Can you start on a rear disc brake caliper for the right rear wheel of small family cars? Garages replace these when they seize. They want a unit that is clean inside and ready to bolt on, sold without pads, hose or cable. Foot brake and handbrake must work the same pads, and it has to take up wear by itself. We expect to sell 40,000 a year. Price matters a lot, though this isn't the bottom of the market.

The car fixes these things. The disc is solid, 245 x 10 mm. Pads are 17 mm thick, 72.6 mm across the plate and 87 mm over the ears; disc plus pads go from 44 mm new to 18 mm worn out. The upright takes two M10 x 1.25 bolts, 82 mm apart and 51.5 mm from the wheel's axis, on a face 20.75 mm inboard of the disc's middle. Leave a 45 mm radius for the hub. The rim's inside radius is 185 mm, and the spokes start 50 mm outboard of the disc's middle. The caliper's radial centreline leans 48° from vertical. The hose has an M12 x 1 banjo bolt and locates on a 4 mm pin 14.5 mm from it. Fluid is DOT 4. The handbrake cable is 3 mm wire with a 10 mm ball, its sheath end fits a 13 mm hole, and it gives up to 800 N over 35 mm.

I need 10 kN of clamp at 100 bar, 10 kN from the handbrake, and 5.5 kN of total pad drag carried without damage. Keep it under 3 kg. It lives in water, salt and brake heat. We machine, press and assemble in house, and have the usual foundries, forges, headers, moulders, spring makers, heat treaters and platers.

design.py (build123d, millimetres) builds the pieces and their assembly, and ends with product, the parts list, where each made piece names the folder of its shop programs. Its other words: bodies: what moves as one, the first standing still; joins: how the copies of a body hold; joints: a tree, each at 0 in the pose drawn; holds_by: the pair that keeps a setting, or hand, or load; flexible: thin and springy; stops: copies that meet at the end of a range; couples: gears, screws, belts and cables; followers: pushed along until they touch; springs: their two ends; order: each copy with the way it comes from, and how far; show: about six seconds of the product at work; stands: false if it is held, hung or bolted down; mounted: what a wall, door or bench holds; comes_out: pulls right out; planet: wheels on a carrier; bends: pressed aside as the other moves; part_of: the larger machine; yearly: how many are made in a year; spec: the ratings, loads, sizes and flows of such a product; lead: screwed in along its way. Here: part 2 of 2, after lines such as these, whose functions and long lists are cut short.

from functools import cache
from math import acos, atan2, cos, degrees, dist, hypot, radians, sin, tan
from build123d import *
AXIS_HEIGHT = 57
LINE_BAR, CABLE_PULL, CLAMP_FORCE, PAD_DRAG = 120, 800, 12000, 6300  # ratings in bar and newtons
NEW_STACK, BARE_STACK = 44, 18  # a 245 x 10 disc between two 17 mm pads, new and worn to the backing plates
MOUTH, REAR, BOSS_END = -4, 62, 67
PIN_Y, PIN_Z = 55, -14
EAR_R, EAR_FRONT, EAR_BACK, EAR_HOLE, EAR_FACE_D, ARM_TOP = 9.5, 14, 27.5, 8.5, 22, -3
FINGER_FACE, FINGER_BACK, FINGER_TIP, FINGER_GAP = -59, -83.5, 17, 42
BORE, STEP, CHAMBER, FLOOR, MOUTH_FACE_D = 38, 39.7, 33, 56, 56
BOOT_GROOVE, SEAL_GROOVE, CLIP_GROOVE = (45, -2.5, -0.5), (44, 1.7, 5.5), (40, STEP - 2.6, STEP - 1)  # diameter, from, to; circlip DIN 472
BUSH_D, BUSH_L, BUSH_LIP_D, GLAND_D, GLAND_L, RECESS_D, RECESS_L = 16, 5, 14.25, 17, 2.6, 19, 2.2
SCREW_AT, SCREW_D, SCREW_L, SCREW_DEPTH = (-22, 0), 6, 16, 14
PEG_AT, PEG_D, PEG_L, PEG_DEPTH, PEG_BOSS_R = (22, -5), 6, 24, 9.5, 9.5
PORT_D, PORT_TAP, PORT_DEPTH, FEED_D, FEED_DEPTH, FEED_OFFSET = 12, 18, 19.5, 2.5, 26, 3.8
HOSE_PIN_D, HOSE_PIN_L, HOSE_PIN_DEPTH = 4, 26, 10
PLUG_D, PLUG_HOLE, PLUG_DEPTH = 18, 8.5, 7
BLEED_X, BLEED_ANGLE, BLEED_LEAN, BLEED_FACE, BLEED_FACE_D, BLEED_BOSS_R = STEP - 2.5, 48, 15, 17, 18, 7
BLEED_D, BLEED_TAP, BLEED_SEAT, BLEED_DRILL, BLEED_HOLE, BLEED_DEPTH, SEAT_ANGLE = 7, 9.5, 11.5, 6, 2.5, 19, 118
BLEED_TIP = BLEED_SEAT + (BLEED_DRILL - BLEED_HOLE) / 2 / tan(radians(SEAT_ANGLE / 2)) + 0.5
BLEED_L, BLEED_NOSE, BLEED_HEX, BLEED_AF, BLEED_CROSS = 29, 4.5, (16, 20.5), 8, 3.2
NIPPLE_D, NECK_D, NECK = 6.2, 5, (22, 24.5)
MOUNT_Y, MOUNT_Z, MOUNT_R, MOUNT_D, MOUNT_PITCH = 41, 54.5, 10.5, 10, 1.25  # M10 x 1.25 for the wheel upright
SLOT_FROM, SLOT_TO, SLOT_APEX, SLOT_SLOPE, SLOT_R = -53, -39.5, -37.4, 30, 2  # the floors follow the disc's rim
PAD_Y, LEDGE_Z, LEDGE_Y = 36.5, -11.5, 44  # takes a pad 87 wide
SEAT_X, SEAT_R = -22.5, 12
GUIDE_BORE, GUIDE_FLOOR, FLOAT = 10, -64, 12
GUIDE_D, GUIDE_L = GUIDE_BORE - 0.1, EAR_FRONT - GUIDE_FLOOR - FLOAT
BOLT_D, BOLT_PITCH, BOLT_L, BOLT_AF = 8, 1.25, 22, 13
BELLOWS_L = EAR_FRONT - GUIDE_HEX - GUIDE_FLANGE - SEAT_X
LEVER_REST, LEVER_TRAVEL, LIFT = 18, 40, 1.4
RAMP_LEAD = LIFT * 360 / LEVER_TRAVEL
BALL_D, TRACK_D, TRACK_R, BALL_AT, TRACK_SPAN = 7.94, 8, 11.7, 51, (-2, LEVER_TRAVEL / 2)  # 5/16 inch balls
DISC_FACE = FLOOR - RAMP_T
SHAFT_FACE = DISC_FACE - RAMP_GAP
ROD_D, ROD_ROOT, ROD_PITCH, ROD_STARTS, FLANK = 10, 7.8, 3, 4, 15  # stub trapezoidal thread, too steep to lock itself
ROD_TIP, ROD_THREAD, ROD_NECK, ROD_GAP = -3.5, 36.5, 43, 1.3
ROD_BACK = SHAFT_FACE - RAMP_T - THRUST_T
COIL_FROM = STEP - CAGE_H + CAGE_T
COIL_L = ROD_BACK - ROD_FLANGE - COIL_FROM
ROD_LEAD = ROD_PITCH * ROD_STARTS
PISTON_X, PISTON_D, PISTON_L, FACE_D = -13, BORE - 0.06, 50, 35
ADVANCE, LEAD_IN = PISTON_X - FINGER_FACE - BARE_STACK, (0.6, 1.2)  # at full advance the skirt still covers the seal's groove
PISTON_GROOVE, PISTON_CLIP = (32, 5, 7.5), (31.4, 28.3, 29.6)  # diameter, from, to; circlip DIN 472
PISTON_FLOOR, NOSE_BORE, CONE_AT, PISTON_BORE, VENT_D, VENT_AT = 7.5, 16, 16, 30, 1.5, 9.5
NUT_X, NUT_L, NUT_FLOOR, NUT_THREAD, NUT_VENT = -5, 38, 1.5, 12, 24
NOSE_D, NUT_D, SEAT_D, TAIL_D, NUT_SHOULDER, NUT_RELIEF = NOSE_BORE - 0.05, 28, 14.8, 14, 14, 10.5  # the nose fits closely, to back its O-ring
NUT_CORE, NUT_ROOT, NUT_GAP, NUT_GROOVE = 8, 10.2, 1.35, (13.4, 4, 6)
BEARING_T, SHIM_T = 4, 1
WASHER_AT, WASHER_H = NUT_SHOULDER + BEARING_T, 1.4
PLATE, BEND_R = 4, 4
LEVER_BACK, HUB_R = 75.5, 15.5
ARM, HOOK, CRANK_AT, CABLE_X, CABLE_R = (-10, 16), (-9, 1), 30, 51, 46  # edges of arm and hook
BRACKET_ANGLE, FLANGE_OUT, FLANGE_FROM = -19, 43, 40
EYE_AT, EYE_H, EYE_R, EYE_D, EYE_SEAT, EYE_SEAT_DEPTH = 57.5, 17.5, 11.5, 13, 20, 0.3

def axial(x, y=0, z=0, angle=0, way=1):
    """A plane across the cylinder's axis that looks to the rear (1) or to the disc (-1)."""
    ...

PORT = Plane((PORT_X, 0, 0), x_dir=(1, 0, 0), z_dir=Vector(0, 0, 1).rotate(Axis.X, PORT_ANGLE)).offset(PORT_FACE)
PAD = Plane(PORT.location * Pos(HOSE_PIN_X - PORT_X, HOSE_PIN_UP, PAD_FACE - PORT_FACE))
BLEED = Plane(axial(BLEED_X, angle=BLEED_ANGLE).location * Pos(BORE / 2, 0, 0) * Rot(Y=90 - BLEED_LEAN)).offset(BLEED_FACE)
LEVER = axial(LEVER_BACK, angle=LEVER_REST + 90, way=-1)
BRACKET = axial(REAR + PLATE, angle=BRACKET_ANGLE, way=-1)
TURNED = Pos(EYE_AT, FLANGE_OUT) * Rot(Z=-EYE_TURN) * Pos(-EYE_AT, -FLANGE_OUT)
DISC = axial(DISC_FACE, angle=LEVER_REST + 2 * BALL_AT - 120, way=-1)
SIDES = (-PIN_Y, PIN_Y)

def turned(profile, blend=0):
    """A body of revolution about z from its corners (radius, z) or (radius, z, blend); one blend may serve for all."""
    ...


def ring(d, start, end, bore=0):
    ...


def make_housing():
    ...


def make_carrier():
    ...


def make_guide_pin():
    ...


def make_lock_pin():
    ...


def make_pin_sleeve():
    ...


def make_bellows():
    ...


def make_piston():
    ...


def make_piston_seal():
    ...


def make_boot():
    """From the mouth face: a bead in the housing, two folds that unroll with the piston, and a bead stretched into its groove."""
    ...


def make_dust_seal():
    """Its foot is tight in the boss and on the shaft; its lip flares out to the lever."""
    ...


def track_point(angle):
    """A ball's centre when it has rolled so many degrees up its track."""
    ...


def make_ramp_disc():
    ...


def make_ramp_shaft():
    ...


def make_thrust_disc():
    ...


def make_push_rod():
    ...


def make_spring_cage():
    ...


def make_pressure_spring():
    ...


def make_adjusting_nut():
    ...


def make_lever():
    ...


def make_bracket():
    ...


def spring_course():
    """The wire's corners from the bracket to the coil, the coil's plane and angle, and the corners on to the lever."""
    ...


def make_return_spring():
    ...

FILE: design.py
def make_bleed_screw():
    tip = BLEED_HOLE / 2 - 0.5
    with BuildPart() as screw:
        add(turned([(0, 0), (tip, 0), (NECK_D / 2, NECK_D / 2 - tip), (NECK_D / 2, BLEED_NOSE), (BLEED_D / 2, BLEED_NOSE + 1), (BLEED_D / 2, BLEED_HEX[1]),
                    (NIPPLE_D / 2, BLEED_HEX[1]), (NIPPLE_D / 2, BLEED_L - 2), (NECK_D / 2, BLEED_L), (0, BLEED_L)]))
        add(ring(BLEED_D, *NECK, bore=NECK_D), mode=Mode.SUBTRACT)
        with BuildSketch(Plane.XY.offset(BLEED_HEX[0])):
            RegularPolygon(BLEED_AF / 2, 6, major_radius=False)
        extrude(amount=BLEED_HEX[1] - BLEED_HEX[0])
        with Locations((0, 0, BLEED_L)):
            Hole(BLEED_HOLE / 2, BLEED_L - BLEED_CROSS + 0.5)
        with Locations(Plane((0, 0, BLEED_CROSS), z_dir=(1, 0, 0))):
            Hole(VENT_D / 2)
    return screw.part


def make_bleed_cap():
    bead, top, r = NECK[1] - NECK[0], BLEED_L - NECK[0], NIPPLE_D / 2
    return turned([(NECK_D / 2 - 0.2, 0.1), (r + 1.4, 0.1), (r + 1.2, top + 1.5), (0, top + 1.5), (0, top), (r, top), (r, bead - 0.1), (NECK_D / 2 - 0.2, bead - 0.1)], 0.3)


def make_plug():
    """Its taper bites into the port's thread."""
    r, wall = PORT_D / 2 + 0.045, 1.5
    return turned([(0, -PLUG_DEPTH), (r - 0.6, -PLUG_DEPTH), (r, -2.5), (r, 0), (PLUG_D / 2, 0), (PLUG_D / 2, wall, 0.4), (PLUG_HOLE / 2, wall, 0.4),
                   (PLUG_HOLE / 2 - 0.3, wall - PLUG_DEPTH, 0.8), (0, wall - PLUG_DEPTH)])


def collar_hexagon(height, bore=0):
    with BuildPart() as head:
        with BuildSketch():
            RegularPolygon(BOLT_AF / 2, 6, major_radius=False)
        extrude(amount=height)
        add(turned([(bore / 2, 0), (8, 0), (8, height - 1), (BOLT_AF / 2 - 0.2, height), (bore / 2, height)]), mode=Mode.INTERSECT)
        add(ring(15.5, 0, 1, bore))
    return head.part


def make_pin_bolt():
    with BuildPart() as bolt:
        add(collar_hexagon(5.5))
        add(ring(BOLT_D, -BOLT_L, 0))
    return bolt.part


def make_bracket_screw():
    with BuildPart() as screw:
        add(turned([(0, -SCREW_L), (SCREW_D / 2, -SCREW_L), (SCREW_D / 2, 0), (5, 0), (5, 5.4), (4.5, 6), (0, 6)]))
        with BuildSketch(Plane.XY.offset(6)):
            RegularPolygon(2.5, 6, major_radius=False)
        extrude(amount=-3.3, mode=Mode.SUBTRACT)
    return screw.part


def dowel(d, length):
    return turned([(0, 0), (0.4 * d, 0), (d / 2, d / 10), (d / 2, length - d / 10), (0.4 * d, length), (0, length)])


def circlip(d, thickness, width, lug):
    with BuildPart() as clip:
        with BuildSketch():
            Circle(d / 2)
            Circle(d / 2 - width, mode=Mode.SUBTRACT)
            Polygon((0, 0), (d, -d / 3), (d, d / 3), align=None, mode=Mode.SUBTRACT)
            with PolarLocations(d / 2 - 0.3 - lug / 2, 2, -20, 80):
                Circle(lug / 2)
                Circle(1, mode=Mode.SUBTRACT)
        extrude(amount=-thickness)
    return clip.part


def wrapped_bush(bore):
    """ISO 3547; its chamfer lies in the reamer's run-out."""
    return turned([(bore / 2, 0), (BUSH_D / 2, 0), (BUSH_D / 2, BUSH_L - 0.6), (BUSH_D / 2 - 0.2, BUSH_L), (bore / 2, BUSH_L)])


def o_ring(bore, cord):
    return Torus((bore + cord) / 2, cord / 2)


STAND = Pos(0, 0, AXIS_HEIGHT)


def on(plane):
    return STAND * plane.location


def at(x, y=0, z=0):
    return [x, y, z + AXIS_HEIGHT]

if __name__ == "__main__":
    bellows, pin_bolt, ball = make_bellows(), make_pin_bolt(), Sphere(BALL_D / 2)
    shaft_place = on(axial(SHAFT_FACE, angle=LEVER_REST))
    guide_place, lock_place = (on(axial(EAR_FRONT - GUIDE_L, y, PIN_Z, 45)) for y in SIDES)
    assembly = Compound(children=[
        STAND * make_carrier(),  # Carrier-1
        STAND * make_housing(),  # Housing-1
        guide_place * make_guide_pin(),  # Guide pin-1
        lock_place * make_lock_pin(),  # Lock pin-1
        lock_place * make_pin_sleeve(),  # Pin sleeve-1
        *[on(axial(SEAT_X, y, PIN_Z)) * bellows for y in SIDES],  # Bellows
        *[on(axial(EAR_BACK, y, PIN_Z, 45)) * pin_bolt for y in SIDES],  # Pin bolt
        on(axial(PISTON_X)) * make_piston(),  # Piston-1
        on(axial(SEAL_GROOVE[1])) * make_piston_seal(),  # Piston seal-1
        on(axial(MOUTH)) * make_boot(),  # Boot-1
        on(axial(NUT_X)) * make_adjusting_nut(),  # Adjusting nut-1
        on(axial(NUT_X + sum(NUT_GROOVE[1:]) / 2)) * o_ring(13, 1.5),  # Nut seal-1
        on(axial(NUT_X + NUT_SHOULDER)) * ring(28, 0, BEARING_T, 15),  # Thrust bearing-1
        on(axial(NUT_X + WASHER_AT)) * ring(29.5, 0, WASHER_H, 22),  # Wave washer-1
        on(axial(NUT_X + WASHER_AT + WASHER_H)) * ring(29.8, 0, SHIM_T, 22),  # Backing washer-1
        on(axial(PISTON_X + PISTON_CLIP[2])) * circlip(PISTON_CLIP[0], 1.2, 3, 4.8),  # Piston circlip-1
        on(axial(ROD_TIP)) * make_push_rod(),  # Push rod-1
        on(axial(COIL_FROM)) * make_pressure_spring(),  # Pressure spring-1
        on(axial(STEP, angle=BLEED_ANGLE, way=-1)) * make_spring_cage(),  # Spring cage-1
        on(axial(CLIP_GROOVE[2], angle=BLEED_ANGLE)) * circlip(CLIP_GROOVE[0], 1.5, 3.7, 5.5),  # Housing circlip-1
        on(axial(ROD_BACK)) * make_thrust_disc(),  # Thrust disc-1
        shaft_place * make_ramp_shaft(),  # Ramp shaft-1
        *[shaft_place * Rot(Z=a) * Pos(track_point(0)) * ball for a in (0, 120, 240)],  # Ball
        on(DISC) * make_ramp_disc(),  # Ramp disc-1
        on(axial(FLOOR + GLAND_L / 2)) * o_ring(14, 2),  # Shaft seal-1
        on(axial(FLOOR + GLAND_L)) * wrapped_bush(14),  # Bush-1
        on(axial(BOSS_END)) * make_dust_seal(),  # Dust seal-1
        on(LEVER) * make_lever(),  # Lever-1
        on(axial(LEVER_BACK, angle=10)) * collar_hexagon(7.5, BOLT_D),  # Lever nut-1
        on(axial(REAR - PEG_DEPTH, *PEG_AT)) * dowel(PEG_D, PEG_L),  # Stop peg-1
        on(BRACKET) * make_bracket(),  # Bracket-1
        on(axial(REAR + PLATE, *SCREW_AT)) * make_bracket_screw(),  # Bracket screw-1
        STAND * make_return_spring(),  # Return spring-1
        on(PAD.offset(-HOSE_PIN_DEPTH)) * dowel(HOSE_PIN_D, HOSE_PIN_L),  # Hose pin-1
        on(PORT) * make_plug(),  # Plug-1
        on(BLEED.offset(-BLEED_TIP)) * make_bleed_screw(),  # Bleed screw-1
        on(BLEED.offset(NECK[0] - BLEED_TIP)) * make_bleed_cap(),  # Bleed cap-1
    ])


def made(folder, material, finish, **more):
    return {"folder": folder, "material": material, "finish": finish, **more}


def thread(male, d, pitch, start, end):
    return {"male": male, "d": d, "pitch": pitch, "from": list(start), "to": list(end)}


def put(copy, way, travel, **more):
    return {"put": copy.split(", "), "from": list(way), "travel": travel, **more}

FRONT, BACK = [-1, 0, 0], [1, 0, 0]
YELLOW_ZINC = "#bfa35c zinc"
BALLS = ["Ball-1", "Ball-2", "Ball-3"]
product = {
    "name": "Rear brake caliper with parking brake",
    "yearly": 40000,
    "part_of": "car's rear disc brake",
    "stands": False,
    "mounted": ["Carrier-1"],
    "pieces": {
        "Carrier": made("carrier", "ductile iron", "zinc steel"),  # EN-GJS-500-7
        # the housing is A356 in the T6 temper
        "Housing": made("housing", "aluminium A356", "aluminium", threads=[thread(False, BLEED_D, 1, BLEED.origin, BLEED.offset(-BLEED_TAP).origin)]),
        "Guide pin": made("guide_pin", "bolt steel 23MnB4", YELLOW_ZINC),
        "Lock pin": made("lock_pin", "bolt steel 23MnB4", YELLOW_ZINC),
        "Pin sleeve": made("pin_sleeve", "rubber EPDM", "black rubber"),
        "Bellows": made("bellows", "rubber EPDM", "black rubber"),
        "Piston": made("piston", "cold-heading steel C10C", "chrome"),
        "Piston seal": made("piston_seal", "rubber EPDM", "black rubber"),
        "Boot": made("boot", "rubber EPDM", "black rubber"),
        "Adjusting nut": made("adjusting_nut", "bolt steel 23MnB4", "steel"),
        "Push rod": made("push_rod", "bolt steel 23MnB4", "steel"),
        "Pressure spring": made("pressure_spring", "spring steel", "steel"),
        "Spring cage": made("spring_cage", "steel DC01", "steel"),
        "Thrust disc": made("thrust_disc", "phosphor bronze", "bronze"),
        "Ramp shaft": made("ramp_shaft", "case-hardening steel 16MnCr5", "blackened steel"),
        "Ramp disc": made("ramp_disc", "case-hardening steel 16MnCr5", "steel"),
        "Dust seal": made("dust_seal", "rubber EPDM", "black rubber"),
        "Lever": made("lever", "structural steel S355", "black paint"),
        "Bracket": made("bracket", "structural steel S355", "black paint"),
        "Return spring": made("return_spring", "spring steel", "black paint", flexible=True),
        "Plug": made("plug", "LDPE", "#f5c928 plastic"),
        "Bleed screw": made("bleed_screw", "bolt steel 23MnB4", "zinc steel", threads=[thread(True, BLEED_D, 1, (0, 0, BLEED_NOSE), (0, 0, BLEED_HEX[0] - 1.5))]),
        "Bleed cap": made("bleed_cap", "rubber EPDM", "black rubber"),
        "Pin bolt": {"bought": "hexagon collar bolt M8 x 22, class 10.9, with locking patch", "material": "steel", "finish": "zinc steel", "threads": [thread(True, BOLT_D, BOLT_PITCH, (0, 0, 0), (0, 0, -BOLT_L))]},
        # the teeth carry the lever's torque, so its nut takes only 16 N m on the soft stud
        "Lever nut": {"bought": "all-metal locking collar nut M8, class 8, countersunk 1 deep", "material": "steel", "finish": YELLOW_ZINC, "threads": [thread(False, BOLT_D, BOLT_PITCH, (0, 0, 1), (0, 0, 7.5))]},
        "Bracket screw": {"bought": f"socket cap screw ISO 4762 M{SCREW_D} x {SCREW_L} with locking patch", "material": "steel", "finish": "blackened steel",
                          "threads": [thread(True, SCREW_D, 1, (0, 0, 0), (0, 0, -SCREW_L))]},
        "Ball": {"bought": f"BALL {BALL_D}"},
        "Stop peg": {"bought": f"hardened dowel pin ISO 8734 {PEG_D} m6 x {PEG_L}", "material": "steel", "finish": "blackened steel"},
        "Hose pin": {"bought": f"hardened grooved pin ISO 8745 {HOSE_PIN_D} x {HOSE_PIN_L}", "material": "steel", "finish": "zinc steel"},
        "Shaft seal": {"bought": "ORING 14x2", "material": "rubber EPDM"},
        "Nut seal": {"bought": "ORING 13x1.5", "material": "rubber EPDM"},
        "Bush": {"bought": "PTFE-lined wrapped bush ISO 3547 14 x 16 x 5", "material": "steel", "finish": "bronze"},
        "Thrust bearing": {"bought": "needle thrust bearing AXK 1528 with two AS washers, 15 x 28 x 4", "material": "steel", "finish": "steel"},
        "Wave washer": {"bought": f"wave spring washer 22 x 29.5 x 0.5, 150 N at {WASHER_H} high", "material": "spring steel", "finish": "blackened steel"},
        "Backing washer": {"bought": f"shim ring DIN 988 22 x 30 x {SHIM_T}", "material": "steel", "finish": "steel"},
        "Piston circlip": {"bought": "internal circlip DIN 472 30 x 1.2", "material": "spring steel", "finish": "blackened steel", "flexible": True},
        "Housing circlip": {"bought": "internal circlip DIN 472 38 x 1.5", "material": "spring steel", "finish": "blackened steel", "flexible": True},
    },
    "bodies": {
        "carrier": ["Carrier-1", "Bellows-1", "Bellows-2"],
        "housing": ["Housing-1", "Guide pin-1", "Lock pin-1", "Pin sleeve-1", "Pin bolt-1", "Pin bolt-2", "Piston seal-1", "Boot-1", "Spring cage-1", "Housing circlip-1",
                    "Pressure spring-1", "Ramp disc-1", "Shaft seal-1", "Bush-1", "Dust seal-1", "Stop peg-1", "Bracket-1", "Bracket screw-1",
                    "Return spring-1", "Hose pin-1", "Plug-1"],
        "lever": ["Ramp shaft-1", "Lever-1", "Lever nut-1"],
        "balls": BALLS,
        "rod": ["Push rod-1", "Thrust disc-1"],
        "piston": ["Piston-1", "Thrust bearing-1", "Wave washer-1", "Backing washer-1", "Piston circlip-1"],
        "nut": ["Adjusting nut-1", "Nut seal-1"],
        "bleeder": ["Bleed screw-1", "Bleed cap-1"],
    },
    "joins": [
        # the bush is sold oversize and the plug bites into thread crests; both are drawn as fitted
        *([f"{name}-1", "Housing-1", "press"] for name in ("Stop peg", "Hose pin", "Bush", "Dust seal", "Plug")),
        ["Boot-1", "Housing-1", "snap"], ["Bellows-1", "Carrier-1", "snap"], ["Bellows-2", "Carrier-1", "snap"], ["Bleed cap-1", "Bleed screw-1", "snap"],
        ["Pin sleeve-1", "Lock pin-1", "snap"],
    ],
    "joints": [
        # on the car the outer pad ends this travel; off it, only the bellows keep the pins from pulling out
        {"name": "float", "type": "slide", "on": "carrier", "moves": "housing", "at": at(SEAT_X, PIN_Y, PIN_Z), "axis": BACK, "range": [-FLOAT, 5], "holds_by": "load"},
        # no thread: three loose balls roll up helical tracks, and the cabin lever's ratchet holds the cable
        {"name": "park", "type": "screw", "on": "housing", "moves": "lever", "at": at(REAR), "axis": FRONT, "pitch": RAMP_LEAD, "range": [0, LEVER_TRAVEL]},
        {"name": "roll", "type": "screw", "on": "housing", "moves": "balls", "at": at(DISC_FACE), "axis": FRONT, "pitch": RAMP_LEAD, "range": [0, LEVER_TRAVEL / 2]},
        {"name": "lift", "type": "slide", "on": "housing", "moves": "rod", "at": at(ROD_BACK), "axis": FRONT, "range": [0, LIFT]},
        # fluid drives the piston along the housing's bore and the nut spins after it; a tool turns the piston back
        {"name": "advance", "type": "slide", "on": "rod", "moves": "piston", "at": at(0), "axis": FRONT, "range": [0, ADVANCE]},
        {"name": "adjust", "type": "hinge", "on": "piston", "moves": "nut", "at": at(0), "axis": FRONT, "range": [0, ADVANCE / ROD_LEAD * 360]},
        {"name": "bleed", "type": "screw", "on": "housing", "moves": "bleeder", "at": at(*BLEED.origin), "axis": BLEED.z_dir, "pitch": 1, "range": [0, 360 * BLEED_TAP], "comes_out": True},
    ],
    "stops": [
        {"joint": "float", "at": -FLOAT, "between": ["Guide pin-1", "Carrier-1"]},
        {"joint": "park", "at": 0, "between": ["Lever-1", "Stop peg-1"]},
        {"joint": "park", "at": LEVER_TRAVEL, "between": ["Ball-1", "Ramp disc-1"]},
        {"joint": "advance", "at": 0, "between": ["Adjusting nut-1", "Push rod-1"]},
        {"joint": "bleed", "at": 0, "between": ["Bleed screw-1", "Housing-1"]},
    ],
    "couples": [
        # the balls have no carrier; rolling between a still face and a turning one, they go half as far
        {"follows": "roll", "drive": "park", "ratio": 0.5, "between": ["Ball-1", "Ramp shaft-1"], "friction": True, "planet": True},
        {"follows": "advance", "drive": "adjust", "ratio": ROD_LEAD / 360, "between": ["Push rod-1", "Adjusting nut-1"], "starts": ROD_STARTS},
    ],
    "followers": [{"joint": "lift", "between": ["Thrust disc-1", "Ramp shaft-1"], "toward": -1}],
    "bends": [["Dust seal-1", "Lever-1"]],
    "springs": [
        {"copy": "Pressure spring-1", "from": ["housing", at(COIL_FROM)], "to": ["rod", at(COIL_FROM + COIL_L)]},
        {"copy": "Return spring-1", "from": ["housing", at(*spring_course()[0][0])], "to": ["lever", at(*spring_course()[3][-1])]},
        # boot and bellows are no springs: snapped in at both ends, they only fold with the travel
        {"copy": "Boot-1", "from": ["housing", at(MOUTH)], "to": ["piston", at(PISTON_X + PISTON_GROOVE[1])]},
        *({"copy": f"Bellows-{k}", "from": ["carrier", at(SEAT_X, y, PIN_Z)], "to": ["housing", at(SEAT_X + BELLOWS_L, y, PIN_Z)]} for k, y in enumerate(SIDES, 1)),
    ],
    "order": [  # rings and circlips are squeezed on their way in, and the return spring is hooked in leg by leg
        {"put": ["Housing-1"]},
        put("Bush-1", FRONT, 150), put("Stop peg-1", BACK, 20), put("Hose pin-1", PORT.z_dir, 20),
        put("Shaft seal-1", FRONT, 150), put("Dust seal-1", BACK, 20), put("Ramp disc-1", FRONT, 150), put(", ".join(BALLS), FRONT, 150),
        put("Ramp shaft-1", FRONT, 180),
        {"group": "rod", "steps": [{"put": ["Push rod-1"]}, put("Thrust disc-1", BACK, 10)]}, put("@rod", FRONT, 150), put("Pressure spring-1", FRONT, 150),
        put("Spring cage-1", FRONT, 150), put("Housing circlip-1", FRONT, 150), put("Piston seal-1", FRONT, 30), put("Boot-1", FRONT, 20),
        {"group": "piston", "steps": [
            {"put": ["Adjusting nut-1"]}, put("Nut seal-1", FRONT, 20), put("Piston-1", FRONT, 50),
            put("Thrust bearing-1", BACK, 30), put("Wave washer-1", BACK, 30), put("Backing washer-1", BACK, 30), put("Piston circlip-1", BACK, 30)]},
        {"put": ["@piston"], "path": [[-4 * ROD_LEAD, 0, 0], [-100, 0, 0]], "lead": ROD_LEAD, "at": at(0)},
        {"group": "lock pin", "steps": [{"put": ["Lock pin-1"]}, put("Pin sleeve-1", FRONT, 15)]},
        {"group": "carrier", "steps": [{"put": ["Carrier-1"]}, put("Bellows-1, Bellows-2", BACK, 20), put("Guide pin-1", BACK, 70), put("@lock pin", BACK, 70)]},
        {"put": ["@carrier"], "path": [[-3, 0, 0], [0, 0, 90]]}, put("Pin bolt-1, Pin bolt-2", BACK, 40),
        put("Bracket-1", BACK, 60), put("Bracket screw-1", BACK, 40), put("Lever-1", BACK, 60), put("Lever nut-1", BACK, 20), put("Return spring-1", BACK, 40),
        put("Bleed screw-1", BLEED.z_dir, 30), put("Bleed cap-1", BLEED.z_dir, 20), put("Plug-1", PORT.z_dir, 20),
    ],
    "show": [
        {"move": {"park": LEVER_TRAVEL}, "seconds": 1}, {"move": {"park": 0}, "seconds": 0.7},
        {"move": {"adjust": (PISTON_X - FINGER_FACE - NEW_STACK) / ROD_LEAD * 360, "float": (SLOT_FROM + SLOT_TO - NEW_STACK) / 2 - FINGER_FACE}, "seconds": 1},
        {"move": {"adjust": 720, "float": -2}, "seconds": 1.2},
        {"move": {"park": LEVER_TRAVEL}, "seconds": 1}, {"move": {"park": 0}, "seconds": 0.7},
        {"move": {"adjust": 0, "float": 0}, "seconds": 1.2},
    ],
    "spec": {
        "grams": 2650,
        "mates": [["Housing-1", "M12x1"], ["Carrier-1", "M10x1.25"], ["Carrier-1", f"holes {2 * MOUNT_Y}"]],
        "work": [{"drive": "park", "by": "motor", "rated": CABLE_PULL * CABLE_R, "out": "lift", "travel": LIFT, "newtons": CLAMP_FORCE}],
        "loads": [{"in": "Housing-1", "bar": LINE_BAR}, {"joint": "park", "newtons": CABLE_PULL},
                  {"on": "Bracket-1", "newtons": CABLE_PULL, "way": list(-Plane(BRACKET.location * TURNED).y_dir), "at": at(*BRACKET.from_local_coords((EYE_AT, FLANGE_OUT, EYE_H)))},
                  {"on": "Carrier-1", "newtons": PAD_DRAG, "way": [0, 1, 0], "at": at(SLOT_TO, PAD_Y, 5)}],
        "flows": [{"of": "brake fluid", "bar": LINE_BAR, "in": at(*PORT.offset(-PORT_TAP).origin), "out": at(*BLEED.offset(NECK[0] - BLEED_TIP).origin),
                   "open": {"bleed": 360}, "shut": {"bleed": 0}}],
    },
}
